**Kick-off: six-axis robot arm for machine tending**

Firms that build machining cells want a floor-mounted six-axis robot arm from our catalogue. Their typical cell has two vertical lathes and no operator. The robot takes out a finished round part and puts in a raw one on the same visit, so we supply it with a gripper for both.

We plan 3,000 a year, at a middle price: buyers compare quotes, but a stopped cell costs them more.

Targets:
- Payload 165 kg at the tool face. Permitted load moments: 921 N m about the fourth and fifth axes, 461 N m about the sixth.
- Wrist centre at least 2,400 mm out from the base's vertical axis, in every direction round it.
- At least 110°/s on the first three axes, 150°/s on the next two and 220°/s on the last.
- Wrist bend of at least 110° either way, with the gripper on.
- Repeatability within ±0.3 mm.
- Workpieces of about 340 mm across and up to 20 kg, held at least 1 m apart so that one stays outside the lathe. Neither may drop if power or air fails.
- Mechanical stops on the first three axes that catch a full-speed overrun at rated load (ISO 10218-1).
- At most 1,350 mm square at the floor, and 1,900 kg complete. It must travel by crane, or on a truck with 100 x 40 mm forks.

It works two shifts among coolant splash and chips. The tool face is ISO 9409-1-125-6-M10. A separate cabinet feeds it at 400 V three-phase; the hall supplies air at 6 bar.

We have machining, gear cutting, sheet-metal, welding, moulding, paint and assembly shops. Outside, we use iron and light-metal foundries, forges, extruders, rubber and plastics firms, heat treaters, platers, and the usual catalogues for drives, bearings, pneumatics and electrics.

**Design reasoning**

**What full stretch costs**

I start with the arm stretched level, because that loads the shoulder most. I put the shoulder axis J2 312 mm in front of the vertical axis J1, make the lower arm 1,075 mm long, and set the wrist centre 1,280 mm along a forearm that lies 225 mm above the elbow axis J3. With J2 at its forward limit of 76°, the reach is 312 + 1,075 sin 76° + √(1,280² + 225²) = 2,655 mm.

The payload alone then loads J2 with 1,620 N x 2.56 m = 4,150 N m. The arm's own links add more than that, so I estimate about 10,000 N m in all. A 30 N m servo motor through 211:1 gives 6,330 N m before losses, and I rate it at 5,000. The shoulder needs help.

A counterweight is the simple answer. To give 5,700 N m on a 0.5 m lever it would weigh 1,160 kg, which breaks the mass limit and loads J1 as well. A gear unit and motor of twice the size would have to hold that torque all day. I choose a spring balancer behind the shoulder, pulling on a 225 mm crank of the lower arm. Three nested coils give about 70 N/mm together. With the arm upright they pull 11 kN straight through the axis, so with no moment. At full reach the rod has moved 210 mm, and 25.6 kN on a 224 mm lever gives 5,700 N m. By estimate J2 keeps 4,300 N m, or 4,900 with the full wrist moment. Leaning 40° with the forearm level is worse: of about 8,500 N m the springs then carry only 3,050, which leaves 5,450.

**Where the wrist motors go**

Three 10 kg motors at the wrist would be simple to connect, but they would add about 30 x 9.81 x 1.3 = 380 N m to J3, which has only 80 to spare. I put them at the elbow and drive the wrist through three shafts inside one another.

The innermost shaft is 17 mm thick and turns at up to 2,667 rpm. Held only at its ends, about 970 mm apart, it would whirl at about 2,200 rpm. Two ball bearings in rubber rings steady it inside the middle tube. Mitre gears turn the corner into the wrist, and three spur gears carry J6's drive down the side of the hand. Shims set each mitre gear's mesh.

**Torque, axis by axis**

Every joint gets a bought two-stage cycloidal reducer, whose own main bearings carry the link; at J5 a needle bearing on the far side helps. Planetary units usually have more backlash, and one arcminute at J1 moves the wrist 0.77 mm at full reach. All motors run at 4,000 rpm and have a brake and an absolute encoder.

- J1: 198:1, rated 4,700 N m, peak 9,800. The payload's inertia is 165 x 2.87² = 1,360 kg m². If the arm doubles it, 110°/s takes about half a second at peak torque.
- J3: 211:1, rated 4,510 N m, with a reducer that bears 4,600. With the full wrist moment the payload acts 1.87 m out and takes 3,030 N m. The forearm and wrist add about 1,400, which leaves 2% in hand. At 201:1 the rating would be 4,300 N m, some 3% too little.
- J4 and J5: 140:1 and 138:1 from 12 N m motors, rated 1,250 and 1,200 N m against 921.
- J6: 94.5:1, rated 750 N m against 461.

The J4 and J5 reducers must be made specially. Catalogue units that fit the slim wrist bear about half the permitted moment in continuous duty.

**Iron, gears and sheet**

At 3,000 a year, patterns and core boxes pay for themselves. A welded turret would need many plates, jigs and stress relief to bring its bearing faces, motor seats and ribs together. The large links are therefore sand castings, with 3 mm left for machining. The base is grey iron. The turret, arm, elbow, forearm and wrist are ductile iron, because they take the joints' bending and the blows on the J2 and J3 stops. J2's peak of 12,000 N m on a lower-arm section modulus of about 487 cm³ is 25 MPa.

The spur gears are 16MnCr5, hobbed and then case-hardened, with backlash cut in for the growth in the quench. Brackets and most covers are laser-cut sheet. The gripper's beam is welded from plate and closed into a box on each side of the middle. It carries two bought three-jaw chucks 1,140 mm apart.

The 610 mm foot could be anchored straight to the concrete. A 1,200 mm floor plate spreads the anchors to 1,090 mm, which gives them about twice the lever.

**Full circle, and stops**

A fixed stop on J1 would lose about 18° to the width of the dog and striker. Mine swings 35° either way, so the turret reaches ±180°. Its soft 40 mm pin bends in a crash, absorbs 345 MPa x 40³/6 = 3.7 kJ per radian, and is then replaced. J2 meets polyurethane blocks and J3 smaller buffers.

**Cables and air**

The harness lies in a loose coil in the base, rises through a pipe of 88 mm bore on J1's axis, and loops over the shoulder and elbow. The base is too low for a generous coil: it bends on about 54 mm where 90 is usual. The harness is therefore a wearing part as drawn, and a taller base must give it the 90 before release.

A separate conduit takes air and switch wires along the forearm. A rotary union round the tool flange carries both across J6, so the conduit never winds round that axis. Detented valves and spring-backed chucks are meant to keep their grip without power or air.

**Assembly and service**

The base stands open underneath while the pipe, J1 reducer and turret go on. The lower arm follows with its reducer already fitted, then the elbow, forearm and wrist. The harness is laid before the bottom cover closes. The balancer is closed in a press, and four jacking bolts hold its springs while the rod is screwed into its eye.

Each motor comes off with four screws, but on J2 to J6 the link must be propped first, as the brake comes off too. Each reducer has a grease inlet and an outlet, which J4 and J5 share, and gauge-pin holes set each axis's zero. The base has four eyebolt threads and two fork pockets, 110 x 50 mm inside.

**Check against the brief**

- Payload and moments: the rated torque suffices on J1 and J4 to J6. J2 misses by estimate, with 5,450 N m against 5,000 at a 40° lean: the balancer needs springs that pull at least 2.4 kN more there, at no higher stress. J3 has only 2% in hand by estimate, so both are to be tested in their worst positions with the full wrist moment. The bearings of the wrist's reducers are to be tested.
- Reach: met, 2,655 mm against 2,400, and the full circle.
- Speed: met by the gearing. At 4,000 rpm J2 and J3, the slowest of the first three, turn at 114°/s, J4 at 171 and J6 at 254.
- Wrist bend: ±125° for the bare arm. Missed with the gripper on, because the long beam can meet the hose arm or forearm first. A spacer above the beam must free 110°: bent up that far, the beam needs over 355 mm from the wrist centre to pass the hose arm, and has 215. The conduit must be lengthened to match and its path checked.
- Repeatability: to be tested.
- Workpieces: spacing and size met. The fingers close only from 352 to 336 mm, so other sizes need pads or fingers of their own. Wet with coolant, at a friction of 0.1, three jaws at 1,200 N would hold 360 N; halved for acceleration, that is only 18 kg. The chucks therefore give 1,600 N a jaw, which holds 480 N wet, or 24 kg after halving. Holding without power or air is to be tested.
- Stops: missed on all three, unless the brakes help. By estimate J2's block takes about 3 of 3.5 kJ, and its ear sees about 340 MPa, with 530 at one corner. J3's buffers manage about a third of full speed, a quarter at the upper end. J1's overrun of some 5 kJ would bend the pin by 1.4 radians, about enough for the dog to slip over it. J1 needs a thicker pin, with a stronger pivot and dog for the greater force, and J2 deeper blocks on thicker ears. J3 needs blocks like J2's on a stronger post, with its dogs set back to keep the range.
- Floor space: met, 1,200 mm square against 1,350.
- Mass: met, 1,570 kg budgeted, perhaps 1,660 with all the ribs, against 1,900.
- Crane and forks: the forks fit; the lifts are to be tested.
- Coolant and two shifts: to be tested. The conduit bends too tightly near a full turn of J4 and will wear there, so its loop must be made wider. The balancer springs work at up to about 770 MPa, so they are shot-peened and preset; their fatigue life is still to be worked out.
- Supply and tool face: met, with 400 V motors, a 6 bar air line and six M10 threads on a 125 mm circle.
- Price: not costed. The special reducers are a risk.

The changes to the balancer, the cable and conduit paths, the stops and the wrist bend are not in the model below yet. They must be made before release, with the stops crash-tested and the grip tested wet, with and without air.

design.py (build123d, millimetres) builds the pieces and their assembly, and ends with product, the parts list, where each made piece names the folder of its shop programs. Its other words: bodies: what moves as one, the first standing still; joins: how the copies of a body hold; joints: a tree, each at 0 in the pose drawn; stops: copies that meet at the end of a range; loops: pins that close a linkage; couples: gears, screws, belts and cables; followers: pushed along until they touch; springs: their two ends; order: each copy with the way it comes from, and how far; show: about six seconds of the product at work; stands: false if it is held, hung or bolted down; mounted: what a wall, door or bench holds; pushed: stays until it is moved on; yearly: how many are made in a year; spec: the ratings, loads, sizes and flows of such a product; drives: what moves each axis; tools: tool points with their payload; harnesses: wires and cables with their ends, holds and runs, cut to length. Part 1 of 5:

FILE: design.py
"""Six-axis industrial robot arm for 165 kg, on its floor plate, with a double three-jaw gripper."""
import contextlib
import functools
import math
from typing import NamedTuple

from build123d import *


# ---------------------------------------------------------------- kinds of size
# A machined feature looks along "way", lies at "level" on that axis, and stands at the places "at" on the other two.
class Flat(NamedTuple):
    """A milled face: size is (width, height), or a diameter with the opening or the spigot in its middle."""
    name: str
    way: str
    level: float
    at: list
    size: object
    opening: float = 0
    spigot: float = 0
    frame: Location = Location()


class Seat(NamedTuple):
    """A bore with a lead-in chamfer; cored is the diameter that is open before it is cut."""
    name: str
    way: str
    level: float
    at: list
    d: float
    depth: float
    cored: float = 0
    lead: float = 0.8


class Band(NamedTuple):
    """A rim that is turned true, as the datum for later set-ups."""
    name: str
    way: str
    level: float
    at: list
    d: float
    depth: float


class Slot(NamedTuple):
    """A milled slot with round ends: straight between two places, or an arc through three."""
    name: str
    way: str
    level: float
    at: list
    width: float
    depth: float


class Groove(NamedTuple):
    """A groove in a face for the O-ring of that bore."""
    name: str
    way: str
    level: float
    at: list
    bore: float


class Holes(NamedTuple):
    """Drilled, tapped or reamed holes; sink is a counterbore or spot face (diameter, height) above them."""
    name: str
    way: str
    level: float
    at: list
    d: float
    depth: float
    kind: str = "drilled"
    sink: tuple = ()
    fine: float = 0
    frame: Location = Location()

    @property
    def pitch(self):
        return self.fine or PITCH[self.d]


class Round(NamedTuple):
    """A turned piece along z from start: steps of (diameter, up to z), outside and inside; cones are (z, radial height) of lead-ins for a seal's lip."""
    start: float
    outside: list
    inside: list = ()
    cones: list = ()


class Strip(NamedTuple):
    """Bent sheet: the corners of its middle line in x and y, its width along z; holes and cut corners are (leg, along it, z)."""
    line: list
    width: float
    holes: list
    cuts: list = ()
    thick: float = 3
    bend: float = 3


class Motor(NamedTuple):
    square: float
    length: float
    cap_d: float
    cap: float
    pilot: float
    bolt_circle: float
    bolt: float
    flange: float
    shaft: float
    shaft_length: float
    key: float
    draw_bolt: float


class Reducer(NamedTuple):
    """A cycloidal reducer along z from its output face."""
    output: float
    cheek: float
    nose: float
    body: float
    flange: float
    flange_from: float
    flange_to: float
    spigot: float
    length: float
    bore: float
    race: float


def polar(r, angle, about=(0, 0)):
    return about[0] + r * math.cos(math.radians(angle)), about[1] + r * math.sin(math.radians(angle))


def ring(d, count, first=0, about=(0, 0)):
    return [polar(d / 2, first + 360 * k / count, about) for k in range(count)]


def groups(d, middles, count, step):
    return [polar(d / 2, middle + step * (k - (count - 1) / 2)) for middle in middles for k in range(count)]


def grid(width, height, about=(0, 0)):
    return sorted({(about[0] + i * width / 2, about[1] + j * height / 2) for i in (-1, 1) for j in (-1, 1)})


def flipped(places):
    return [(a, -b) for a, b in places]


def shifted(places, by):
    return [(a + by[0], b + by[1]) for a, b in places]


def tap_drilled(taps, depth):
    """The holes under threads, drilled right through for the fixture's screws."""
    return taps._replace(name="fixture screws", d=round(taps.d - taps.pitch + 0.01, 1), depth=depth, kind="drilled")


def grease_port(name, way, level, at, depth, sink=()):
    return Holes(name, way, level, [at], 10, depth, "tapped", sink, 1)


def grease_way(port, d, depth):
    return Holes("grease way", port.way, port.level - port.depth * (1 if "+" in port.way else -1), port.at, d, depth, frame=port.frame)


def zero_hole(way, level, at, d, depth, frame=Location()):
    """One of two holes across a joint; a gauge pin in both sets the axis's zero."""
    return Holes("zero pin", way, level, [at], d, depth, "jig-reamed", frame=frame)


def zero_plate_holes(flat, screws, dowels):
    """The threads and dowel holes that hold a zero plate on its milled pad."""
    return [Holes("zero plate screws", flat.way, flat.level, shifted(screws, flat.at[0]), 5, 7.5, "tapped", frame=flat.frame),
            Holes("zero plate dowels", flat.way, flat.level, shifted(dowels, flat.at[0]), 4, 6.5, "jig-reamed", frame=flat.frame)]


def dowel_slot(name, way, level, at, d, depth, about=(0, 0)):
    """It points at the pilot or the second dowel that sets the place, so that its own dowel sets only the angle."""
    r, angle = math.hypot(*at), math.degrees(math.atan2(at[1], at[0]))
    return Slot(name, way, level, [polar(r + side * DOWEL_TRAVEL, angle, about) for side in (-1, 1)], d + DOWEL_PLAY, depth)


def motor_taps(name, way, level, at, motor):
    return Holes(name, way, level, ring(motor.bolt_circle, 4, 45, at), motor.bolt, motor.bolt + 8, "tapped")


# ---------------------------------------------------------------- standards and shop practice
PITCH = {4: 0.7, 5: 0.8, 6: 1, 8: 1.25, 10: 1.5, 12: 1.75, 16: 2, 20: 2.5}  # ISO 261, coarse
CLEAR = {4: 4.5, 5: 5.5, 6: 6.6, 8: 9, 10: 11, 12: 13.5, 16: 17.5, 20: 24}  # ISO 273
SCREW_HEAD = {4: (7, 3), 5: (8.5, 4), 6: (10, 5), 8: (13, 6), 10: (16, 8), 12: (18, 10), 16: (24, 14), 20: (30, 17)}  # ISO 4762: head, key
WASHERS = {5: (5.3, 20, 4), 8: (8.4, 30, 4), 10: (10.5, 40, 5), 20: (21, 37, 3)}  # bore, outside, thickness
BEARINGS = {6001: (12, 28, 8), 6902: (15, 28, 7), 6703: (17, 23, 4), 5903: (17, 30, 18), 6807: (35, 47, 7), 6010: (50, 80, 16), 6012: (60, 95, 18),
            6822: (110, 140, 16)}  # ISO 15
SMALL_STOCK = (6001, 6902)
COMBINED = 5903  # needle rollers beside an angular-contact ball row
TIGHT, SLIP = 0.01, 0.02  # interference or play of a bearing's ring
JOURNAL = {code: sizes[0] + TIGHT for code, sizes in BEARINGS.items()}
HOUSING = {code: sizes[1] - TIGHT for code, sizes in BEARINGS.items()}
CIRCLIPS = {17: (16.2, 1, 3.8), 34: (32.3, 1.5, 5.4), 40: (37.5, 1.75, 6), 50: (47, 2, 6.9), 58: (55, 2, 7.3), 60: (57, 2, 7.4)}  # DIN 471: groove, thickness, lug
NEEDLE_CUPS = {"Needle bearing": (40, 47, 18), "Trunnion bearing": (40, 47, 20), "J5 support bearing": (45, 52, 12)}  # ISO 3245
NEEDLE_SEAT, NEEDLE_RACE, SUPPORT_SEAT = 46.98, 39.99, 51.98  # N6 and h6
LIP_SEALS = {"Oil seal": (100, 120, 12), "J4 shaft seal": (65, 85, 10), "J5 shaft seal": (38, 47, 7), "J6 shaft seal": (17, 26, 6),
             "J5 pivot seal": (45, 60, 7)}  # DIN 3760 A
OIL_SEAL, J4_SEAL, J5_SEAL, J6_SEAL, PIVOT_SEAL = LIP_SEALS.values()
SHIMS = {17: (17, 24, 1), 40: (40, 50, 1)}  # DIN 988, picked in steps of 0.1 to set each mitre gear's backlash
CORD, GROOVE_WIDTH, GROOVE_DEPTH = 3, 4, 2.3  # ISO 3601 O-rings
CENTRE = [(0, 0)]
STOCK = 3  # left on cast faces for machining
DRAFT = 1.5
CHAMFER = 0.5
DRILL_POINT, JIG_POINT = 140, 118
SHEET = 3
SPLINE_PLAY = 0.02  # involute splines of module 1, a push fit on their flanks
QUENCH_PLAY = 0.04  # more in the splined bores of hardened gears, which close in the quench
RUN = 0.1  # gap between the parts of a bought unit
PILOT_PLAY = 0.15  # of a large spigot in its seat
TIE_HEIGHT, TIE_AT, TIE_SCREWS = 48, 58, 20
TIE_BRACKET = Strip([(-14, SHEET / 2), (20, SHEET / 2), (20, TIE_HEIGHT - SHEET / 2), (76, TIE_HEIGHT - SHEET / 2)], 40, [(0, 14, 10), (0, 14, 10 + TIE_SCREWS)],
                    [[(2, 32, edge), (2, 44, edge), (2, 44, waist), (2, 32, waist)] for edge, waist in ((0, 8), (40, 32))])

# ---------------------------------------------------------------- axes and pose
SHOULDER = (-312, 670)  # J2 from J1 and the mounting face
LOWER_ARM = 1075
ELBOW_RISE = 225
FOREARM = 1280
HAND = 215
BASE_TURN = 20
LEAN = 38
WRIST_BEND = 90
RANGES = {"J1": (-180, 180), "J2": (-60, 76), "J3": (-56, 170), "J4": (-360, 360), "J5": (-125, 125), "J6": (-360, 360)}  # J3 against the lower arm

# ---------------------------------------------------------------- motors and reducers, insides
MAIN_MOTOR = Motor(174, 250, 130, 55, 114.3, 200, 12, 18, 32, 50, 10, 10)
WRIST_MOTOR = Motor(130, 190, 100, 45, 110, 145, 8, 13, 22, 36, 6, 8)
PILOT_HEIGHT, SHAFT_SHOULDER, KEY_HEIGHT, SOCKET_HEIGHT, SOCKET_LENGTH = 4, 6, 3, 17, 44
REDUCERS = {
    "J1": Reducer(380, 22, 10, 440, 500, 85, 115, 410, 123, 152, 14),
    "J2": Reducer(280, 34, 14, 305, 440, 130, 155, 305, 170, 50, 16),
    "J3": Reducer(250, 34, 24, 275, 370, 80, 102, 275, 117, 50, 14),
    "J4": Reducer(150, 22, 6, 164, 196, 35, 50, 150, 80, 72, 12),
    "J5": Reducer(136, 14, 6, 150, 188, 37, 56, 142, 62, 56, 11),
    "J6": Reducer(130, 26, 8, 170, 170, 8, 57, 130, 65, 26, 10),
}
RATIOS = {"J1": 44, "J2": 211, "J3": 211, "J4": 56, "J5": 93, "J6": 63}
OUTPUT_BOLTS = {
    "J1": Holes("output bolts", "+Z", 105, groups(310, (0, 120, 240), 6, 14), CLEAR[16], 106, sink=(26, 20)),
    "J2": Holes("output bolts", "-Z", 0, groups(236, (30, 150, 270), 10, 11), 12, 22, "tapped"),
    "J3": Holes("output bolts", "-Z", 0, groups(208, (60, 180, 300), 9, 12), 12, 22, "tapped"),
    "J4": Holes("output bolts", "-Z", 0, groups(132, (0, 180), 5, 13) + groups(132, (90, 270), 3, 13), 8, 15, "tapped"),
    "J5": Holes("output bolts", "+Z", 58, ring(96, 16, 11.25), CLEAR[8], 59, sink=(14, 5)),
    "J6": Holes("output bolts", "-Z", 0, ring(102, 6, 15), 10, 18, "tapped"),
}
OUTPUT_DOWELS = {"J1": polar(155, 180), "J2": polar(85, 90), "J3": polar(75, 0), "J4": polar(66, 50), "J6": polar(48, 165)}
PASSAGES = {"J1": (140, 60, 8), "J2": (55, -20, 8), "J3": (55, 0, 8), "J4": (39, 90, 8), "J5": (35, 90, 5), "J6": (20, 90, 6)}  # grease through each: radius, angle, bore
CASE_BOLTS = {
    "J1": Holes("case bolts", "+Z", 115, groups(464, (40, 140), 3, 10) + groups(464, (255,), 12, 11), 12, 24, "tapped"),
    "J2": Holes("case bolts", "+Z", 155, ring(410, 24, 7.5), 12, 26, "tapped"),
    "J3": Holes("case bolts", "+Z", 102, ring(344, 24, 7.5), 12, 23, "tapped"),
    "J4": Holes("case bolts", "-Z", 35, ring(180, 16, 11.25), CLEAR[8], 16),
    "J5": Holes("case bolts", "+Z", 47, ring(168, 12, 15), CLEAR[8], 11, sink=(14, 10)),
    "J6": Holes("case bolts", "-Z", 20, ring(152, 12, 15), CLEAR[8], 38, sink=(14, 13)),
}
OUTPUT_RINGS = {"J1": 350, "J2": 200, "J3": 175, "J4": 100, "J5": 107, "J6": 62}  # O-ring bores
CASE_RINGS = {"J1": 425, "J2": 320, "J3": 290, "J4": 156, "J5": 144, "J6": 133}
DOWEL = (10, 20)  # ISO 8734
DOWEL_DEPTH, DOWEL_GRIP = DOWEL[1] / 2 + 1, 0.03  # a dowel that is not shut in has its hole this much under size
DOWEL_PLAY, DOWEL_TRAVEL = 0.02, 0.5  # a dowel's slot is F7 across, and gives it this much each way along

# ---------------------------------------------------------------- gears and shafts: (module, teeth) and blanks
TEETH = {"J1 pinion": (3, 20), "J1 centre gear": (3, 90), "J4 pinion": (2, 30), "J4 gear": (2, 75), "J5 pinion": (2, 42), "J5 gear": (2, 63),
         "J6 pinion": (2, 24), "J6 gear": (2, 36), "Wrist spur gear": (2, 25), "Wrist idler": (2, 25)}
# Taken off each tooth. Twice this covers a mesh's growth and run-out from the quench and the play of its pilots.
BACKLASH = {name: {"J1": 0.15, "J4": 0.11, "J5": 0.11, "J6": 0.09, "Wrist": 0.07}[name.split()[0]] for name in TEETH}
TIP = {name: m * (z + 2) for name, (m, z) in TEETH.items()}
BIG_MITRE, SMALL_MITRE = (2, 34, 10), (2, 20, 9)  # module, teeth, face width
SPLINE = {"J4": 57, "J5": 32, "J5 nose": 34, "J6": 15, "big mitre": 38, "small mitre": 15}  # teeth
MAJOR = {name: z + 2 for name, z in SPLINE.items()}
MINOR = {name: z - 2 for name, z in SPLINE.items()}
RELIEF = {name: z - 2.8 for name, z in SPLINE.items()}  # where the hob runs out
J1_PINION = Round(SHAFT_SHOULDER, [(50, 43), (TIP["J1 pinion"], 69)], [(MAIN_MOTOR.shaft, 51), (42, 69)])
J4_PINION = Round(SHAFT_SHOULDER, [(42, 77), (TIP["J4 pinion"], 95)], [(WRIST_MOTOR.shaft, 37), (32, 95)])
J5_PINION = Round(SHAFT_SHOULDER, [(42, 51), (TIP["J5 pinion"], 69)], [(WRIST_MOTOR.shaft, 37), (32, 69)])
J6_PINION = Round(SHAFT_SHOULDER, [(42, 28), (TIP["J6 pinion"], 44)], [(WRIST_MOTOR.shaft, 37), (32, 44)])
CENTRE_GEAR = Round(345, [(149, 352), (TIP["J1 centre gear"], 376), (117, 382), (JOURNAL[6822], 397)], [(112, 350), (102, 397)])
CENTRE_GEAR_BOLTS = Holes("bolts to the sun gear", "+Z", 367, ring(134, 8), CLEAR[8], 23, sink=(14, 10))
PIPE_SEAT, PIPE_RING = 203, (101, 196)  # the flange's underside; bore and level of the O-ring below its screws
CABLE_PIPE = Round(189, [(105.9, 194), (101.4, 198), (105.9, PIPE_SEAT), (149, 215), (OIL_SEAL[0], 422)], [(88, 422)], [(422, 2.5)])
PIPE_BUSH = [(41, 170, 5.5), (47, 170), (47, CABLE_PIPE.start), (44, CABLE_PIPE.start), (44, 230), (41, 230, 2)]
PIPE_BOLTS = Holes("flange bolts", "+Z", 215, ring(124, 4, 45), CLEAR[6], 13)
# along the forearm, from the wrist centre
J4_SHAFT = Round(278, [(MAJOR["J4"], 300), (RELIEF["J4"], 312), (JOURNAL[6012], 319.85), (57, 322), (JOURNAL[6012], 340), (J4_SEAL[0], 362), (66, 974),
                       (J4_SEAL[0], 996), (JOURNAL[6012], 1014), (RELIEF["J4"], 1025), (MAJOR["J4"], 1042), (55, 1044.15), (MAJOR["J4"], 1050)],
                 [(42, 1035), (HOUSING[6807], 1050)], [(340, 1.2), (996, 1.2)])
J5_SHAFT = Round(152, [(MAJOR["J5 nose"], 177), (RELIEF["J5 nose"], 192), (38, 1035), (JOURNAL[6807], 1042), (RELIEF["J5"], 1053), (MAJOR["J5"], 1068),
                       (32.3, 1069.6), (MAJOR["J5"], 1073)], [(J6_SEAL[1], 1073)])
J6_SHAFT = Round(111, [(12, 119), (MAJOR["J6"], 145), (RELIEF["J6"], 158), (16.96, 1068), (RELIEF["J6"], 1079), (MAJOR["J6"], 1093),
                       (16.2, 1094.1), (MAJOR["J6"], 1097), (JOURNAL[6001], 1105)])
STEADY_BEARINGS = (470, 790)  # they carry the J6 shaft inside the J5 tube, in rubber rings that take up the drawn bore's tolerance
STEADY_RING = Round(-1, [(J6_SEAL[1] + 0.3, 5)], [(22, 0), (BEARINGS[6703][1], 4), (22, 5)])
FOREARM_SEALS, J5_SEAL_AT, J6_SEAL_AT = (356, 980), 1043, 1059  # their backs
J4_GEAR = Round(1014, [(70, 1026), (TIP["J4 gear"], 1042)], [(MINOR["J4"], 1042)])
J5_GEAR = Round(1042, [(J5_SEAL[0], 1052), (TIP["J5 gear"], 1068)], [(MINOR["J5"], 1068)], [(1042, 0.6)])
J6_GEAR = Round(1068, [(22, 1077), (TIP["J6 gear"], 1093)], [(MINOR["J6"], 1093)])
J5_SLEEVE = Round(28, [(MAJOR["big mitre"], 31.15), (37.5, 33), (MAJOR["big mitre"], 42), (RELIEF["big mitre"], 56), (SHIMS[40][0], 57), (50, 94), (56, 102),
                       (JOURNAL[6010], 170), (47, 172.15), (JOURNAL[6010], 177)],
                  [(HOUSING[COMBINED], 57), (26, 73), (HOUSING[COMBINED], 91), (MINOR["J5 nose"], 177)])
MITRE_NOSE = [(MAJOR["small mitre"], 30), (RELIEF["small mitre"], 38)]
J6_WRIST_SHAFT = Round(19.5, [*MITRE_NOSE, (BEARINGS[COMBINED][0], 91), (22, 96), (25, 145)], [(0, 110), (MINOR["J6"], 145)])
SOCKET_DEPTH, UNDERCUT = 27, 8  # splined length in the two wrist input shafts, and the groove behind it in which the cutter runs out
NECK_BEARINGS, FOREARM_BEARINGS, SMALL_BEARINGS = (102, 154), (322, 996), (39, 73)
NECK_SPACER = Round(118, [(57, 154)], [(50.2, 154)])
NECK_RETAINER = Round(170, [(79.8, 199.85)], [(72, 199.85)])
SMALL_SPACER = Round(57, [(22, 73)], [(17.2, 73)])
# across the wrist, from its middle plane
CROSS_SHAFT = Round(19.5, [*MITRE_NOSE, (BEARINGS[COMBINED][0], 91), (RELIEF["small mitre"], 101), (MAJOR["small mitre"], 111.5)])
SHAFT_END_TAPS = [Holes("end screw", "-Z", 19.5, CENTRE, 5, 8, "tapped"), Holes("end screw", "+Z", 111.5, CENTRE, 5, 8, "tapped")]
WRIST_SPUR = Round(91, [(22, 98), (TIP["Wrist spur gear"], 112)], [(MINOR["small mitre"], 112)])
CARTRIDGE_RING = (41, 76)  # bore and level of its O-ring
CARTRIDGE = Round(39, [(44.99, 60), (45.98, 74), (41.4, 78), (45.98, 86), (64, 91)], [(HOUSING[COMBINED], 57), (26, 73), (HOUSING[COMBINED], 91)], [(39, 0.7)])
CARTRIDGE_BOLTS = Holes("flange screws", "+Z", 91, ring(55, 4), CLEAR[4], 6)
IDLER = Round(96, [(TIP["Wrist idler"], 113)], [(HOUSING[6902], 103), (25, 106), (HOUSING[6902], 113)])
IDLER_PIN = Round(68, [(20.04, 86), (34, 92), (19, 96), (BEARINGS[6902][0], 113.1)], [(4.2, 113.1)], [(68, 0.5)])  # pressed in; its bore vents the seat
IDLER_PIN_TAP = Holes("end screw", "+Z", IDLER_PIN.outside[-1][1], CENTRE, 5, 10, "tapped")
GEAR_STEP = 50  # between the three spur gears of the tilting housing
MITRE_TOOTH = [(0.98, -1.6), (0.91, -0.6), (0.775, 0), (0.58, 0.5), (0.33, 1)]  # half width and height, in modules
MAIN_INPUT = Round(SHAFT_SHOULDER, [(48, 120)], [(MAIN_MOTOR.shaft, 51), (CLEAR[10], 61), (18, 120)])
INPUTS = {"J1": Round(25, [(151.9, 130), (111.96, 134)], [(103, 134)]), "J2": MAIN_INPUT, "J3": MAIN_INPUT,
          "J4": Round(10, [(71.9, 95)], [(42, 70), (MINOR["J4"], 95)]),
          "J5": Round(-20, [*[(d, z - 48) for d, z in J5_SLEEVE.outside[:5]], (55.9, 60)]),
          "J6": Round(8, [(25.9, 56), (16.9, 57), (RELIEF["small mitre"], 65), (MAJOR["small mitre"], 75.5)])}
INPUT_TAPS = {"J1": [Holes("centre gear", "+Z", 130, CENTRE_GEAR_BOLTS.at, 8, 16, "tapped")], "J6": [Holes("end screw", "+Z", 75.5, CENTRE, 5, 8, "tapped")]}
INPUT_COLLAR, CARRIER_PILOTS = (36, 44), {"J4": 5, "J5": 4}
TOOL_FLANGE = Round(-HAND, [(160, -195), (49.95, -191)], [(80, -207), (0, -191)])  # ISO 9409-1-125-6-M10
TOOL_TAPS = Holes("tool threads", "-Z", -HAND, ring(125, 6), 10, 24, "tapped")
TOOL_DOWEL = Holes("tool dowel", "-Z", -HAND, [polar(62.5, 90)], DOWEL[0], DOWEL_DEPTH, "reamed")
FLANGE_BOLTS = Holes("bolts to the reducer", "-Z", -204, OUTPUT_BOLTS["J6"].at, CLEAR[10], 10, sink=(17, 12))
J6_OUTLET = grease_port("J6 grease outlet", "-Z", -203.5, (0, 0), 15, (16, 5))
FLANGE_CUTS = [FLANGE_BOLTS, TOOL_TAPS, TOOL_DOWEL, J6_OUTLET, dowel_slot("J6 dowel slot", "+Z", -195, OUTPUT_DOWELS["J6"], DOWEL[0], DOWEL_DEPTH)]

# ---------------------------------------------------------------- floor plate and base (z from the mounting face)
PLATE, PLATE_T, PAD, PAD_PITCH, ANCHOR_PITCH = 1200, 30, 170, 475, 1090
ANCHOR_HOLES = Holes("anchors", "+Z", PLATE_T, grid(ANCHOR_PITCH, ANCHOR_PITCH), CLEAR[20], PLATE_T + 1)
MOUNT = 2 * PLATE_T
FOOT, FOOT_T = 610, 34
J1_LEVEL = 215
BASE_CONE = [(0, 0), (301, 0), (300, FOOT_T - 1), (265, 68, 40), (232, 160, 40), (230, J1_LEVEL + 6 + STOCK), (0, J1_LEVEL + 6 + STOCK)]
BASE_ROOM = [(0, -30), (256, -30), (252, 58, 40), (214, 160, 20), (208, 176, 10), (49, 176), (49, 250), (0, 250)]
BOX_END, BOX_WIDTH, BOX_HEIGHT, BOX_BACK = 440, 340, 152, 285  # connector box
# Its hood falls away from the cone. Sections along x: half width at the floor and at the roof, floor, roof, shoulder radius
BOX_ROWS = [(150, 175, 128, -STOCK, 204, 76), (248, 178, 148, -STOCK, 186, 64), (346, 176, 166, -STOCK, 160, 36),
            (BOX_END + STOCK, 175, BOX_WIDTH / 2, -STOCK, BOX_HEIGHT, 16)]
BOX_ROOM_ROWS = [(BOX_BACK, 162, 143, 12, 158, 42), (BOX_END - 20, 162, 156, 12, 138, 12)]
NOSE_TOP, NOSE_ROOT = J1_LEVEL + 6, 150
# The nose is a round-ended shelf on a corbel that sweeps back into the foot. Sections along z: reach, half width at the root and at the tip, tip radius
NOSE_ROWS = [(14, 292, 150, 74, 60), (44, 297, 150, 76, 62), (74, 313, 150, 80, 66), (104, 346, 152, 88, 74), (134, 392, 155, 99, 84),
             (164, 430, 159, 109, 93), (194, 443, 161, 114, 96), (NOSE_TOP + STOCK, 436, 156, 109, 90)]
NOSE_ROOM_ROWS = [(80, 296, 128, 59, 45), (110, 326, 130, 68, 54), (140, 370, 134, 79, 64), (NOSE_TOP - 50, 408, 138, 89, 73)]
NOSE_WINDOW = ((0, 116), 96, 84, 36)  # the core's print, and the drain
# Sections along z of the two horns that carry the fork pockets, and of the four ribs to the foot's corners: from and to in x and in y, corner radius
HORN_ROWS = [(74, 235, 295, 46, 100, 22), (104, 258, 334, 48, 138, 32), (134, 282, 374, 50, 186, 36), (164, 299, 405, 52, 240, 36),
             (194, 304, 417, 54, 272, 32), (NOSE_TOP + STOCK, 308, 412, 60, 268, 28)]
HORN_ROOM_ROWS = [(128, 296, 348, 66, 140, 16), (160, 315, 383, 70, 200, 18), (190, 322, 399, 72, 245, 16)]
BASE_RIB_ROWS = [(FOOT_T - 4, 200, 338, -13, 13, 12), (204, 190, 227, -9, 9, 8)]
PANEL, PANEL_T, PANEL_Z = (330, 136), 4, BOX_HEIGHT / 2
PANEL_OPENING, PANEL_GASKET_T, PANEL_GASKET_FITTED = (288, 100), 2, 1.6
STOP_AT, STOP_PIVOT_AT, STOP_ARM, STOP_SWING, STOP_T, STOP_TAIL = -334, (-385, 0), 90, 35, 49.8, 22
SWING_STOP = Round(0, [(148, STOP_T)])
PIVOT_SCREW = Round(-37, [(20, -10), (24.98, 50), (36, 66)])  # ISO 7379
SWING_PIVOT = Seat("pivot bore", "+Z", STOP_T, [(STOP_PIVOT_AT[0] - STOP_AT, 0)], 25.1, STOP_T + 0.5)
SWING_PIN = Seat("striker pin seat", "+Z", STOP_T, shifted(SWING_PIVOT.at, (STOP_ARM, 0)), 40, STOP_T + 0.5)
# In a crash the pin bends at 115 kN, takes 3.7 kJ a radian, and is then renewed. Its tail bears on the end of the base's slot at about 150 MPa.
STRIKER_PIN = Round(-STOP_T - STOP_TAIL, [(38, -STOP_T), (40.05, 0), (46, 2), (40, 54)])
STRIKER_SLEEVE = (39.5, 52, 50)  # stretched onto the pin
SWING_SLOT = Slot("stop slot", "+Z", NOSE_TOP, [polar(STOP_ARM, k * STOP_SWING, STOP_PIVOT_AT) for k in (-1, 0, 1)], 38.2, STOP_TAIL + 1)
STOP_DOG, DOG_AT, DOG_BOLT_PITCH = (96, 40, 40), (303, 0), 62
DOG_SINKS = Seat("counterbores", "-Z", -STOP_DOG[2], grid(DOG_BOLT_PITCH, 0), 26, 17)
DOG_BOLTS = Holes("bolts", "-Z", DOG_SINKS.level + DOG_SINKS.depth, DOG_SINKS.at, CLEAR[16], 24)
J1_ZERO = zero_hole("+Z", NOSE_TOP, (-355, -108), 10, 20)
# A truck's two 100 x 40 forks (ISO 2328) enter the pockets from the far side and lift the folded robot; that pulls 13 kN on each foot's four bolts.
FORK_TUBE, FORK_LENGTH, FORK_Y, FORK_SPAN = (120, 60, 5), 170, 280, 720
FORKS_AT = grid(FORK_SPAN, 0, (0, FORK_Y))
FORK_FOOT, FORK_FOOT_T = ((0, -56), 90, 224, 10), 20
FORK_BOLTS = Holes("bolts", "+Z", FORK_FOOT_T, grid(50, 38, (0, -129)), CLEAR[12], FORK_FOOT_T + 1)
FOOT_BOLTS = Holes("foot bolts", "+Z", FOOT_T - 2, grid(530, 420) + grid(420, 530), CLEAR[20], FOOT_T + STOCK, sink=(42, 8))
PANEL_TAPS = Holes("panel screws", "+X", BOX_END, [p for width in (PANEL[0] - 20, 0) for p in grid(width, PANEL[1] - 20, (0, PANEL_Z))], 6, 12, "tapped")
FORK_TAPS = Holes("fork pocket bolts", "+Z", NOSE_TOP, [p for place in FORKS_AT for p in shifted(FORK_BOLTS.at, place)], 12, 23, "tapped")
# The folded robot hangs by four slings from DIN 580 eyebolts in the foot's corners, which bear 860 kg each at 45 degrees
EYEBOLT_TAPS = Holes("eyebolt threads", "+Z", FOOT_BOLTS.level, grid(524, 524), 20, FOOT_BOLTS.level + 6, "tapped", (42, 8))
BASE_CLAMP_AT, BASE_CLAMP_TURN, CLAMP_SCREWS = polar(152, 48), 48, 92
BASE_CLAMP_TAPS = Holes("cable clamp screws", "-Z", 128, ring(CLAMP_SCREWS, 2, BASE_CLAMP_TURN, BASE_CLAMP_AT), 8, 14, "tapped")
BOTTOM_SEAT = Seat("bottom cover's rebate", "-Z", 0, CENTRE, 560, 7, 506, 0)
BOTTOM_RING = Groove("bottom O-ring groove", "-Z", BOTTOM_SEAT.depth, CENTRE, 520)
BOTTOM_TAPS = Holes("bottom cover screws", "-Z", BOTTOM_SEAT.depth, ring(542, 12, 15), 6, 12, "tapped")
BOTTOM_DRAIN = 10  # lets out the coolant that drips down the J1 pipe
BUTTON_HEAD = (10.5, 3.3, 4)  # ISO 7380 M6: head, height, key
EARTH_BAR = (12, 100, 12)
EARTH_BAR_TAPS = Holes("earth bar screws", "+X", BOX_BACK, grid(0, 86, (-120, PANEL_Z)), 6, 12, "tapped")
J1_OUTLET = grease_port("J1 grease outlet", "+X", 231, (0, 196), 12)._replace(frame=Rot(0, 0, PASSAGES["J1"][1]))
J1_OUTLET_WAY = grease_way(J1_OUTLET, 8, 80)
PIPE_TAPS = Holes("pipe screws", "+Z", PIPE_SEAT, PIPE_BOLTS.at, 6, 12, "tapped")
BASE_FIXTURE = [Holes("fixture screws", "+Z", NOSE_TOP + STOCK, ring(398, 4, 30), 8, 52),
                Holes("fixture screws", "+Z", FOOT_T, grid(260, 576), 8, FOOT_T + STOCK + 1)]
HOLE_PLUG = Round(-8, [(7.6, -6.5), (8.2, 0)])
FIXTURE_PLUGS = Holes("plugs", "+Z", NOSE_TOP, BASE_FIXTURE[0].at, 10, 10, "tapped", fine=1)
PANEL_FACE = Flat("panel face", "+X", BOX_END, [(0, PANEL_Z)], (BOX_WIDTH + 20, BOX_HEIGHT + 12))
BASE_CUTS = [
    Flat("mounting face", "-Z", 0, CENTRE, (900, FOOT + 10)), BOTTOM_SEAT, BOTTOM_RING, BOTTOM_TAPS, BASE_CLAMP_TAPS,
    Flat("top", "+Z", NOSE_TOP, [(-105, 20)], (690, 520)), Flat("rear horn", "+Z", NOSE_TOP, [(FORK_SPAN / 2, 164)], (126, 230)),
    Seat("J1 seat", "+Z", NOSE_TOP, CENTRE, REDUCERS["J1"].output, 6, 98),
    Seat("pipe seat", "+Z", J1_LEVEL, CENTRE, 150, J1_LEVEL - PIPE_SEAT, 98), Seat("pipe pilot", "+Z", PIPE_SEAT, CENTRE, 106, 15, 98, 1.5),
    Holes("J1 bolts", "+Z", J1_LEVEL, OUTPUT_BOLTS["J1"].at, 16, 29, "tapped"),
    dowel_slot("J1 dowel slot", "+Z", J1_LEVEL, OUTPUT_DOWELS["J1"], DOWEL[0], DOWEL_DEPTH),
    Holes("J1 grease way", "+Z", J1_LEVEL, [polar(*PASSAGES["J1"][:2])], 10, 24), J1_OUTLET, J1_OUTLET_WAY,
    Seat("stop pivot seat", "+Z", NOSE_TOP, [STOP_PIVOT_AT], 25, 10),
    Holes("stop pivot", "+Z", NOSE_TOP - 10, [STOP_PIVOT_AT], 20, 36, "tapped"),
    SWING_SLOT, Holes("slot drain", "+Z", NOSE_TOP - SWING_SLOT.depth, SWING_SLOT.at[1:2], 12, 30),
    PANEL_FACE, J1_ZERO, EARTH_BAR_TAPS, PIPE_TAPS, FORK_TAPS, FOOT_BOLTS, EYEBOLT_TAPS, PANEL_TAPS, *BASE_FIXTURE, FIXTURE_PLUGS,
]
# Han 24B and 16B bulkhead housings: place, length of the cut-out, pitch of the screws
SOCKETS = {"Power socket": ((-70, PANEL_Z + 27), 112, 130), "Panel socket": ((-70, PANEL_Z - 27), 82, 103)}
SOCKET_WIDTH, SOCKET_SCREWS = 36, 32
BATTERY_AT, BATTERY_CUTOUT, BATTERY_SCREWS = (92, PANEL_Z), (78, 78), (88, 88)
AIR_INLET, EARTH_STUD = (21, PANEL_Z + 27), (21, PANEL_Z - 27)
BATTERY_CAP_TAPS = Holes("cap screws", "+Z", 5, grid(64, 0), 4, 13, "tapped")
PAD_TAPS = Holes("foot bolts", "+Z", PLATE_T, shifted([p for p in FOOT_BOLTS.at if min(p) > 0], (-PAD_PITCH / 2,) * 2), 20, PLATE_T + 6, "tapped")
PANEL_THREADS = Holes("socket screws", "+Z", PANEL_T,
                      [p for at, _, pitch in SOCKETS.values() for p in grid(pitch, SOCKET_SCREWS, at)] + grid(*BATTERY_SCREWS, BATTERY_AT), 4, 6, "tapped")
INLET_NUT = (20, 24, 6)  # M20 x 1
D_CELL, CELL_PIP, CELL_CONTACT = (34, 61.5), (9.5, 1.5), (16, 2)  # IEC R20
CELLS_AT = grid(36, 36)

# ---------------------------------------------------------------- turret
TURRET_LEVEL, DISC_TOP, DECK_TOP, J1_MOTOR_LEVEL = 330, 365, 405, 420
J1_MOTOR_AT = (0, 165)
TURRET_DISC = [(0, TURRET_LEVEL - STOCK), (320, TURRET_LEVEL - STOCK), (319, 356, 8), (262, DISC_TOP, 30), (218, DISC_TOP, 5), (214, DECK_TOP, 12),
               (76, DECK_TOP, 4), (72, 419, 6), (0, 419)]
GEAR_ROOM, GEAR_ROOM_TOP = [(0, 0, 172), (*J1_MOTOR_AT, 38)], 382
PIVOT, BALANCER_Y = (330, SHOULDER[1]), -135
NEAR_CHEEK = [(-118, 332), (256, 332), (256, 478, 60), (338, 600, 30), (408, 640, 40), (374, 762, 60), (-58, 535, 40), (-118, 535, 10)]
NEAR_Y = (-320, -287)
FAR_CHEEK = [(-305, 340), (256, 340), (256, 478, 60), (400, 620, 40), (396, 716, 40), (300, 748, 20), (285, 788, 20), (-110, 788, 60), (-230, 850), (-430, 520), (-325, 440, 60)]
FAR_RIM = [(-90, 700, 10), (60, 700, 60), (145, 590, 60), (145, 350), (246, 350), (246, 778, 10), (-90, 778, 10)]
TRUNNION_LAND = [(204, 600, 10), (360, 600, 20), (388, 628, 20), (386, 710, 30), (292, 740, 20), (278, 779, 12), (204, 779, 10)]
RIM_PAD = (231, (298, 0), 26, 78, 5)  # on the disc: angle, place, width, length, corner
FAR_Y, FAR_RIM_Y = (20, 58), 69
ARCH = [(-88, 395), (125, 395), (125, 560, 70), (-20, 680, 60), (-88, 620, 40)]
LEG_RIB, LEG_RIB_X = [(50, 345), (168, 345), (168, 400, 30), (108, 574, 10), (50, 574)], (-273, -247)
J2_RING, J2_FACE, J2_MOTOR_FACE = 222, 5, 70
CRADLE = [(-303, 340), (-92, 340), (-92, 650), (-312, 650), (-335, 452), (-318, 425, 40)]  # a flanged frame under the J2 reducer
CRADLE_POCKET, CRADLE_R, CRADLE_Y = [(-268, 360), (-118, 360), (-118, 600), (-268, 600)], (J2_RING + 7, J2_RING + 33), -38
FRONT_TAB = [(-290, -74), (-379, -90, 8), (-375, -124, 8), (-339, -131, 30), (-262, -176)]
J2_HUB = [(0, J2_FACE - STOCK), (J2_RING, J2_FACE - STOCK), (J2_RING, 44, 8), (180, 44, 10), (160, 62, 10), (0, 62)]
J2_DOG = (46, 80, 296, -64)  # on the lower arm: angle from the arm, width, reach, lowest level
STOP_BLOCK, STOP_BLOCK_AT, STOP_BLOCK_PLATE = (65, 100, 60), (264, 14), 5  # radial, across and high; it takes 3 kJ at 250 kN
STOP_BLOCK_BOLTS = Holes("screws", "+Z", STOP_BLOCK_PLATE, grid(0, 56), CLEAR[10], STOP_BLOCK_PLATE + 1, sink=(18, STOP_BLOCK[2]))
J2_STOPS = [(90 + J2_DOG[0] + limit + side, side) for limit, side in zip(RANGES["J2"], (-1, 1))]  # the dog's angle as it lies flat on each block
EAR_FACE, EAR_Y = J2_DOG[1] / 2 + STOP_BLOCK[2], (-38, 66)
EAR_ROOT, EAR_STEP_R = [(160, 40, 8), (212, 40, 5), (212, EAR_FACE, 18)], 5  # a buttress and a fillet blend each ear's face into the ring
EAR = [*EAR_ROOT, (299, EAR_FACE, 3), (299, EAR_FACE + 26, 12), (190, 188, 60), (112, 230, 8), (84, 172), (140, 122)]
BUFFER = (50, 20, 10, 14)  # diameter, height, stud, stud length
CHEEK_PADS = [(-76, 349, 82, 30), (213, 349, 82, 30), (122, 528, 92, 50), (-24, 462, 26, 70), (240, 462, 20, 66), (-90, 458, 36, 84)]
CHEEK_PAD_Y = -324
TRUNNION_SEATS = (-329, 59)
TRUNNION_BORE, PIN_SCREWS = 60, ring(80, 4, 45)
TURRET_BOLTS = Holes("J1 case bolts", "+Z", DISC_TOP - 3, CASE_BOLTS["J1"].at, CLEAR[12], 36, sink=(22, 8))
J2_CASE_BOLTS = Holes("J2 case bolts", "+Y", 40, shifted(CASE_BOLTS["J2"].at, SHOULDER), CLEAR[12], 39, sink=(22, 85))
BRACKET_TAPS = Holes("cable bracket screws", "-Y", CHEEK_PAD_Y, grid(0, 52, (-90, 458)), 8, 14, "tapped")
TURRET_TIE_TAPS = [Holes("tie bracket screws", "+Z", DECK_TOP, grid(TIE_SCREWS, 0, (-24, -168)), 8, 14, "tapped"),
                   Holes("tie bracket screws", "+Y", FAR_Y[1], grid(0, TIE_SCREWS, (-201, 460)), 8, 14, "tapped")]
PIPE_TIE, PIPE_BRACKET_Y, TONGUE_WAIST = (27, 385), 11, (3, 27)  # the tongue to which the harness is clamped, upright in the pipe's mouth
PIPE_BRACKET = Strip([(124, DECK_TOP + SHEET / 2), (88, DECK_TOP + SHEET / 2), (88, 429), (PIPE_TIE[0], 429), (PIPE_TIE[0], 367)], 40, [(0, 14, 10), (0, 14, 10 + TIE_SCREWS)],
                     [[(3, 38, edge), (3, 50, edge), (3, 50, waist), (3, 38, waist)] for edge, waist in zip((0, 40), TONGUE_WAIST)])
PIPE_BRACKET_TAPS = Holes("pipe bracket screws", "+Z", DECK_TOP, grid(0, TIE_SCREWS, (110, PIPE_BRACKET_Y - PIPE_BRACKET.width / 2)), 8, 14, "tapped")
DOG_SLOT = Slot("stop dog's keyway", "-Z", TURRET_LEVEL, grid(STOP_DOG[0] + 12, 0, (DOG_AT[0] + 6, 0)), STOP_DOG[1] + 0.06, 15)
DOG_TAPS = Holes("stop dog bolts", "-Z", TURRET_LEVEL + DOG_SLOT.depth, shifted(DOG_BOLTS.at, DOG_AT), 16, 26, "tapped")
J1_GREASE = grease_port("J1 grease inlet", "+Z", DECK_TOP - 2, (-130, -95), 24, (22, 5))
J2_GREASE = grease_port("J2 grease inlet", "+Y", 60, polar(125, 90, SHOULDER), 14, (22, 5))
TURRET_MOTOR_TAPS = {"J1": motor_taps("J1 motor bolts", "+Z", J1_MOTOR_LEVEL, J1_MOTOR_AT, MAIN_MOTOR),
                     "J2": motor_taps("J2 motor bolts", "+Y", J2_MOTOR_FACE, SHOULDER, MAIN_MOTOR)}
EAR_FRAMES = [Pos(SHOULDER[0], 0, SHOULDER[1]) * Rot(0, -angle, 0) for angle, side in J2_STOPS]
J2_BUFFER_TAPS = [Holes("stop block screws", "-Z" if side > 0 else "+Z", side * EAR_FACE, shifted(STOP_BLOCK_BOLTS.at, STOP_BLOCK_AT), 10, 18, "tapped", frame=frame)
                  for frame, (angle, side) in zip(EAR_FRAMES, J2_STOPS)]
TURRET_FIXTURE = Holes("fixture screws", "-Z", TURRET_LEVEL, [polar(290, angle) for angle in (45, 135, 210, 340)], 8, 36)

TURRET_CUTS = [
    Flat("underside", "-Z", TURRET_LEVEL, CENTRE, 730, 330), Flat("front tab", "-Z", TURRET_LEVEL, [(-350, -112)], (80, 70)),
    Seat("J1 pilot", "-Z", TURRET_LEVEL, CENTRE, REDUCERS["J1"].spigot, 9, 340),
    Seat("centre gear bearing seat", "-Z", GEAR_ROOM_TOP, CENTRE, BEARINGS[6822][1] + SLIP, 16, 108, 1.5),
    Seat("oil seal seat", "-Z", GEAR_ROOM_TOP + 16, CENTRE, OIL_SEAL[1], 14, 108),
    DOG_SLOT, DOG_TAPS,
    TURRET_FIXTURE,
    Flat("J1 motor face", "+Z", J1_MOTOR_LEVEL, [(0, 168)], (190, 184)),
    Seat("J1 motor pilot", "+Z", J1_MOTOR_LEVEL, [J1_MOTOR_AT], MAIN_MOTOR.pilot, 6, 76),
    TURRET_MOTOR_TAPS["J1"], TURRET_BOLTS, J1_GREASE,
    Flat("J2 face", "-Y", J2_FACE, [SHOULDER], 2 * J2_RING + 4, 290),
    Seat("J2 pilot", "-Y", J2_FACE, [SHOULDER], REDUCERS["J2"].spigot, 16, 100),
    Flat("near trunnion face", "-Y", TRUNNION_SEATS[0], [PIVOT], (116, 116)),
    Seat("near trunnion bore", "-Y", TRUNNION_SEATS[0], [PIVOT], TRUNNION_BORE, 43, 50),
    Holes("near trunnion screws", "-Y", TRUNNION_SEATS[0], shifted(PIN_SCREWS, PIVOT), 8, 16, "tapped"),
    Holes("transport threads", "-Y", CHEEK_PAD_Y, [(x + k * 26, z) for x, z, w, h in CHEEK_PADS[:2] for k in (-1, 0, 1)], 10, 16, "tapped"),
    Holes("equipment threads", "-Y", CHEEK_PAD_Y, grid(52, 0, CHEEK_PADS[2][:2]), 10, 16, "tapped"),
    Holes("clip threads", "-Y", CHEEK_PAD_Y, grid(0, 42, CHEEK_PADS[3][:2]) + grid(0, 42, CHEEK_PADS[4][:2]), 6, 12, "tapped"),
    BRACKET_TAPS,
    Flat("J2 motor face", "+Y", J2_MOTOR_FACE, [SHOULDER], (190, 192)),
    Seat("J2 motor pilot", "+Y", J2_MOTOR_FACE, [SHOULDER], MAIN_MOTOR.pilot, 6, 100),
    Flat("far trunnion face", "+Y", TRUNNION_SEATS[1], [PIVOT], (116, 116)),
    Seat("far trunnion bore", "+Y", TRUNNION_SEATS[1], [PIVOT], TRUNNION_BORE, 44, 50),
    Holes("far trunnion screws", "+Y", TRUNNION_SEATS[1], shifted(PIN_SCREWS, PIVOT), 8, 16, "tapped"),
    TURRET_MOTOR_TAPS["J2"], J2_CASE_BOLTS, J2_GREASE,
    grease_way(J2_GREASE, 5, 28), *J2_BUFFER_TAPS, *TURRET_TIE_TAPS, PIPE_BRACKET_TAPS,
]

# ---------------------------------------------------------------- lower arm: x from J2 to J3, y forward, z outward from the robot's middle plane
CRANK = 225
CRANK_AT, ELBOW_AT = (0, -CRANK), (LOWER_ARM, 0)
ARM_OUTLINE = [(0, 0, 178), (*CRANK_AT, 58), (345, -404, -330), (690, -640, -560), (*ELBOW_AT, 170), (640, -1320, 1502)]  # circles that its edge runs round
ARM_ROOM = [(0, 0, 162), (345, -404, -346), (690, -640, -576), (*ELBOW_AT, 154), (640, -1320, 1486)]
ARM_FACE, ARM_PARTING, ARM_BACK, ARM_WALL, ARM_EDGE = 215, 170, 45, 12, 20
ARM_SLOPE = [(-300, 0), (-300, ARM_BACK), (380, ARM_BACK, 400), (730, 125, 400), (1300, 125), (1300, 0)]  # its back
J2_OUTPUT, J3_OUTPUT, J2_BOLT_FACE, J3_BOLT_FACE, ARM_PAD = 150, 145, 185, 180, 217
CHANNEL_Y = 45
CHANNEL = [(120, 0), (120, 14), (350, 34, 400), (640, 34, 400), (830, 4), (830, 0)]
CHANNEL_WALL = [(0, 150), (46, 150), (46, 640), (14, 842), (0, 842)]  # radius and x; it runs out with the channel
TROUGH, TROUGH_D = [(274, 252), (348, 203), (640, 203), (800, 252)], 64  # the way of the sleeved harness under the cable plate, in x and z
COVER_AT, COVER, COVER_LEVEL, WINDOW = (492, 43), (264, 168), 232, (180, 100)
CLAMPS = [((255, CHANNEL_Y), 0), ((846, 25), -12)]
ARM_BOSSES = [(375, 148), (642, 148), (383, -56), (650, -56), (890, 130), (900, -80), polar(164, 105), polar(164, 180), (170, -100)]
CLAMP_LAND, HUB_DISC = ((290, CHANNEL_Y), 128, 150, 10), 200
SPARE_PADS = [((321, CHANNEL_Y + 52), 0), ((321, CHANNEL_Y - 52), 0), ((789, 92), -12), ((771, -12), -12)]
DOG_ROOT = 230
J2_DOG_SIDE = [(DOG_ROOT, J2_DOG[3], 6), (J2_DOG[2], J2_DOG[3], 6), (J2_DOG[2], 85, 30), (210, 168), (170, 168), (170, 27), (DOG_ROOT, 27, 8)]  # radius and level
DOG_BACKING = [(160, 0), (310, 0), (310, 80, 20), (200, 150, 20), (160, 150)]  # a rib and a thick floor tie the dog to the hub
DOG_RIB_Y, DOG_FLOOR, DOG_CORE = (-50, -22), 64, ((266, 3), 26)  # the core through the dog also drains the pocket behind the rib
DOG_GUSSET = [(220, -30), (300, -92), (332, -92), (294, -4)]
J3_DOGS = [(125.5, 44, 236, 118), (216, 44, 232, 118)]
J2_ZERO_Y, J3_ZERO = 24, (224, -30)  # J2 is pinned upright, J3 at this radius and angle
ARM_ZEROS = [zero_hole("+X", J2_DOG[2], (0, -J2_ZERO_Y), 8, 70, Rot(0, 0, J2_DOG[0])),
             zero_hole("+Z", ARM_PARTING - 3, polar(J3_ZERO[0], J3_DOGS[0][0], ELBOW_AT), 8, 51)]
TURRET_ZEROS = [zero_hole("-Z", TURRET_LEVEL, J1_ZERO.at[0], 10, 22),
                zero_hole("+X", J2_RING, (J2_ZERO_Y, 0), 8, 10, Pos(SHOULDER[0], 0, SHOULDER[1]) * Rot(0, -90 - J2_DOG[0], 0))]
ARM_OUTLETS = [grease_port(f"{j} grease outlet", "+Z", level, polar(PASSAGES[j][0], -PASSAGES[j][1], hub), 12)
               for j, level, hub in (("J2", J2_BOLT_FACE + STOCK, (0, 0)), ("J3", J3_BOLT_FACE, ELBOW_AT))]  # under the harness
J2_ARM_BOLTS = Holes("J2 bolts", "+Z", J2_BOLT_FACE, flipped(OUTPUT_BOLTS["J2"].at), CLEAR[12], 39)
J3_ARM_BOLTS = Holes("J3 bolts", "+Z", J3_BOLT_FACE, shifted(flipped(OUTPUT_BOLTS["J3"].at), ELBOW_AT), CLEAR[12], 39)
COVER_TAPS = Holes("cable plate screws", "+Z", COVER_LEVEL, grid(214, 132, COVER_AT), 8, 16, "tapped")
CLAMP_TAPS = Holes("cable clamp screws", "+Z", ARM_PAD, [p for at, turn in CLAMPS for p in ring(CLAMP_SCREWS, 2, 90 + turn, at)], 8, 19, "tapped")
BOSS_TAPS = Holes("equipment threads", "+Z", ARM_PAD, ARM_BOSSES, 10, 12, "tapped")
ARM_FIXTURE = [Holes("fixture screws", "+Z", 120, grid(150, 70, COVER_AT) + grid(0, 70, COVER_AT), 8, 80), tap_drilled(BOSS_TAPS._replace(at=ARM_BOSSES[4:6] + ARM_BOSSES[8:]), 94)]
ARM_DRAIN = Holes("drain", "-Z", ARM_BACK, ARM_BOSSES[8:], 8.5, 80)
CRANK_BORES = [Seat("crank pin bore", "+Z", ARM_PAD, [CRANK_AT], 40, 52, 32), Seat("inner ear's bore", "-Z", ARM_BACK + 31, [CRANK_AT], 40, 28, 32, 0)]
J2_BOLT_RING = Flat("J2 bolt face", "+Z", J2_BOLT_FACE, CENTRE, 262, spigot=HUB_DISC)
ARM_CUTS = [
    Seat("J2 seat", "-Z", J2_OUTPUT - 8, CENTRE, REDUCERS["J2"].output, 8),
    Seat("J3 seat", "-Z", J3_OUTPUT - 8, [ELBOW_AT], REDUCERS["J3"].output, 8),
    dowel_slot("J2 dowel slot", "-Z", J2_OUTPUT, *flipped([OUTPUT_DOWELS["J2"]]), DOWEL[0], DOWEL_DEPTH),
    dowel_slot("J3 dowel slot", "-Z", J3_OUTPUT, OUTPUT_DOWELS["J3"], DOWEL[0], DOWEL_DEPTH, ELBOW_AT),
    Flat("cable plate rim", "+Z", COVER_LEVEL, [COVER_AT], (COVER[0] + 10, COVER[1] + 10)),
    Flat("crank face", "+Z", ARM_PAD, [CRANK_AT], (116, 116)),
    Seat("J2 hub face", "+Z", J2_BOLT_FACE + 2 * STOCK, CENTRE, J2_BOLT_RING.size, STOCK, lead=0), J2_BOLT_RING,
    Seat("J3 bolt face", "+Z", J3_BOLT_FACE + STOCK, [ELBOW_AT], 234, STOCK, lead=0),
    Seat("relief in the inner ear", "-Z", ARM_BACK, [CRANK_AT], 42, 31, 32, 0), *CRANK_BORES,
    Holes("crank pin screws", "+Z", ARM_PAD, shifted(PIN_SCREWS, CRANK_AT), 8, 16, "tapped"),
    Holes("clip thread", "+Z", ARM_FACE, [(3, -161)], 6, 12, "tapped"),
    J2_ARM_BOLTS, J3_ARM_BOLTS, COVER_TAPS, CLAMP_TAPS, BOSS_TAPS, ARM_DRAIN, *ARM_FIXTURE,
    Holes("spare clamp threads", "+Z", ARM_PAD, [p for at, turn in SPARE_PADS for p in ring(28, 2, turn, at)], 10, 18, "tapped"),
    *ARM_ZEROS, *ARM_OUTLETS, *[grease_way(port, 8, 28) for port in ARM_OUTLETS],
]

# ---------------------------------------------------------------- balancer: z along its axis, rearward from the pivot
SHELL_R, SHELL_BORE, SHELL_FRONT, SHELL_REAR, TRUNNION_Y = 140, 258, -320, 186, 149
SHELL_FLANGE, SHELL_CORNER, FRONT_PLATE_T = 286, 96, 25
SHELL_LUG, SHELL_LUG_TOP = ((-72, 58), 30, 52, 12), 152
SHELL_TAPS = Holes("front plate bolts", "-Z", SHELL_FRONT, groups(290, (45, 135, 225, 315), 2, 16), 12, 24, "tapped")
CAP_TAPS = Holes("rear cap screws", "+Z", SHELL_REAR, ring(128, 4, 45), 8, 14, "tapped")
JACK_TAPS = Holes("jacking bolts", "+Z", SHELL_REAR, ring(128, 4), 12, 26, "tapped")
THRUST_WASHER, WASHER_SEAT = (42, 66, 1.5), TRUNNION_Y - 1  # ISO 6525
REAR_VENTS = Holes("vents", "+Z", SHELL_REAR, ring(200, 4, 45), 6, 32)  # the fixture's screws pass through them
SHELL_CUTS = [
    Flat("mouth", "-Z", SHELL_FRONT, CENTRE, 334, 250), Seat("front plate pilot", "-Z", SHELL_FRONT, CENTRE, 262, 5, SHELL_BORE), SHELL_TAPS,
    Flat("cap face", "+Z", SHELL_REAR, CENTRE, 170, 50), CAP_TAPS, JACK_TAPS, REAR_VENTS,
    *[cut for way, side in (("+Y", 1), ("-Y", -1)) for cut in (Flat("trunnion boss", way, side * TRUNNION_Y, CENTRE, (100, 100)),
                                                               Seat("thrust washer seat", way, side * TRUNNION_Y, CENTRE, THRUST_WASHER[1] + 0.2, 1, 38, 0),
                                                               Seat("trunnion bearing seat", way, side * WASHER_SEAT, CENTRE, NEEDLE_SEAT, 23, 38))],
]
ROD_BUSH, ROD_WIPER = (45, 50, 30), (45, 55, 7)  # ISO 3547 and ISO 6195
ROD_PLAY, ROD_CHROME = 0.04, 0.02  # with its chrome the rod is 45 f7, the size that these run on
ROD_D = ROD_BUSH[0] - ROD_PLAY - 2 * ROD_CHROME
GUIDE = Round(-348, [(104, -336), (61.92, -240)], [(ROD_WIPER[1], -341), (ROD_BUSH[1], -311), (47, -270), (ROD_BUSH[1], -240)])
GUIDE_BOLTS = Holes("collar screws", "-Z", GUIDE.start + 7, ring(84, 4, 45), CLEAR[6], 6, sink=(11, 8))
# Wire, outside, active coils, free length and hand. Their ends are closed and ground square; they are shot-peened and preset
SPRINGS = {"Outer spring": (23, 243, 7, 628, "right"), "Middle spring": (17, 180, 9.5, 612, "left"), "Inner spring": (13, 134, 12.5, 591, "right")}
SEAT_STEP, SEAT_PLAY, PLATE_PILOT = 8, 3, SHELL_FRONT + 4  # a step centres each end of each spring
STEPS = [outside - 2 * wire - SEAT_PLAY for wire, outside, *_ in SPRINGS.values()]
PLATE_SEATS = [Flat("spring seat", "+Z", SHELL_FRONT - 5 + k * SEAT_STEP, CENTRE, size, spigot=STEPS[k]) for k, size in enumerate((250, 202, 151))]
DISC_SEATS = [15 - k * SEAT_STEP for k in range(3)]
SLEEVE_WALL, SLEEVE_LENGTH = 3, 185  # the nylon guide inside the inner spring, whose flange that spring holds on the disc
SPRING_ENDS = dict(zip(SPRINGS, zip([seat.level for seat in PLATE_SEATS], [*DISC_SEATS[:2], DISC_SEATS[2] - SLEEVE_WALL])))
FRONT_PLATE_BOLTS = Holes("bolts", "-Z", SHELL_FRONT - FRONT_PLATE_T, SHELL_TAPS.at, CLEAR[12], FRONT_PLATE_T + 4, sink=(20, STOCK + 1))
PLATE_FACE, PLATE_PARTING = FRONT_PLATE_BOLTS.level - STOCK, SHELL_FRONT - STOCK
GUIDE_SEAT = Seat("guide seat", "-Z", GUIDE.outside[0][1], CENTRE, 62, 37, 54)
GUIDE_TAPS = Holes("guide screws", "-Z", GUIDE_SEAT.level, GUIDE_BOLTS.at, 6, 14, "tapped")
PLATE_FIXTURE = [tap_drilled(GUIDE_TAPS._replace(level=PLATE_FACE), 49), Holes("fixture screws", "-Z", PLATE_FACE, ring(172, 4), 6, 36)]
FRONT_PLATE_CUTS = [
    Flat("joint face", "+Z", SHELL_FRONT, CENTRE, 334, spigot=261.9), *PLATE_SEATS,
    Seat("collar seat", "-Z", PLATE_FACE, CENTRE, 106, GUIDE_SEAT.level - PLATE_FACE, 54, 0),
    GUIDE_SEAT, FRONT_PLATE_BOLTS, GUIDE_TAPS, *PLATE_FIXTURE,
]
EYE_R, EYE_WIDTH, EYE_SHANK, ROD_LENGTH = 42, 56, 63, 548
ROD_TIP, ROD_SOCKET = ROD_LENGTH + 50, (17, 12)  # a hexagon socket, by which it is tightened in the eye
ROD = Round(37, [(24, 58), (21.6, EYE_SHANK), (ROD_D, ROD_LENGTH), (33, ROD_LENGTH + 18), (30, ROD_LENGTH + 22), (33, ROD_TIP)],
            [(0, ROD_TIP - 17), (ROD_SOCKET[0] + 0.2, ROD_TIP)], [(ROD_LENGTH, 1)])  # from the eye's middle
ROD_THREADS = [(24, 1.5, 37, 58), (33, 2, ROD_TIP, ROD_LENGTH + 22)]
EYE_TAP = Holes("rod thread", "+Z", EYE_SHANK, CENTRE, 24, 28.5, "tapped", fine=1.5)
EYE_LOCK = Holes("locking screw", "+X", 31, [(0, 49)], 8, 22, "tapped")
SET_SCREW_BRASS_D = 8  # thread, major diameter
SET_SCREW_BRASS_L = 16  # length with the tip
SET_SCREW_BRASS_PITCH = 1.25  # thread pitch, coarse
SET_SCREW_BRASS_KEY = 4  # hexagon socket, across flats
SET_SCREW_BRASS_SOCKET = 5  # socket depth
SET_SCREW_BRASS_TIP = 3.8  # tip diameter
SET_SCREW_BRASS_OUT = 1.9  # how far the tip stands out
SET_SCREW_BRASS_IN = 1.7  # how deep the tip sits in the screw
EYE_BORE = Seat("bearing seat", "+Y", EYE_WIDTH / 2, CENTRE, NEEDLE_SEAT, EYE_WIDTH + 4, 40)
EYE_OUTLINE = [(0, 0, EYE_R), (21, EYE_SHANK - 2, 5), (-21, EYE_SHANK - 2, 5)]
EYE_CUTS = [*[Flat("side", way, side * EYE_WIDTH / 2, [(0, 12)], (90, 114)) for way, side in (("+Y", 1), ("-Y", -1))],
            Flat("shoulder", "+Z", EYE_SHANK, CENTRE, (66, 64)), EYE_BORE, EYE_TAP, EYE_LOCK]
SPRING_DISC = Round(-9, [(STEPS[2] - 2 * SLEEVE_WALL - 1.2, DISC_SEATS[2]), (STEPS[1], DISC_SEATS[1]), (STEPS[0], DISC_SEATS[0]), (232, 22)],
                    [(48, 0), (33.2, 22)])
ROD_NUT = (33, 50, 26)  # ISO 8673 M33 x 2
REAR_CAP = (156, 6)
TRUNNION_PIN = Round(-63, [(NEEDLE_RACE, -44.35), (TRUNNION_BORE - 0.03, 0), (98, 12)])
CRANK_PIN = Round(-142, [(NEEDLE_RACE, 0), (98, 12)], [(0, 0), (20, 12)], [(-142, 1)])
PIN_BOLTS = Holes("flange screws", "+Z", 4, PIN_SCREWS, CLEAR[8], 5, sink=(14, 9))
TRUNNION_NIPPLE, CRANK_NIPPLE = (grease_port("grease nipple", "+Z", level, (0, 0), 8) for level in (12, 0))
PIN_GREASE = [TRUNNION_NIPPLE, grease_way(TRUNNION_NIPPLE, 7, 68)]  # into the bearing's closed end, and out through its needles
CRANK_GREASE = [CRANK_NIPPLE, grease_way(CRANK_NIPPLE, 8, 77)]
CRANK_CROSS_HOLE = Holes("grease hole", "-Y", -20, [(0, -BALANCER_Y - ARM_PAD)], 4, 19)  # between the eye's bearings, on the unloaded side

# ---------------------------------------------------------------- elbow casing (from J3) and forearm (x from the wrist centre)
AXIS_4 = (0, ELBOW_RISE)
J3_FACE, J3_MOTOR_FACE, CASING_FRONT, MOTOR_PLATE = -43, 22, -297, -160
MOTOR_ANGLES = {"J4": 39, "J5": -39, "J6": 146}  # round the forearm's axis, from the far side upward
MOTORS_AT = {j: polar(TEETH[f"{j} gear"][0] * (TEETH[f"{j} gear"][1] + TEETH[f"{j} pinion"][1]) / 2, a, AXIS_4) for j, a in MOTOR_ANGLES.items()}
J3_DISC = [(0, J3_FACE - STOCK), (187, J3_FACE - STOCK), (186, -10, 6), (154, -10, 8), (140, 6, 8), (0, 6)]
CASING_WEB = [(-283, -76, 12), (-150, -92), (0, 0), (-30, 186), (-283, 186)]
CASING_WALLS = ((-285, -273), (-206, -192))
CASING_WALL = [(-36, -60), (40, -60, 20), (112, 60, 20), (112, 150), (-36, 150)]
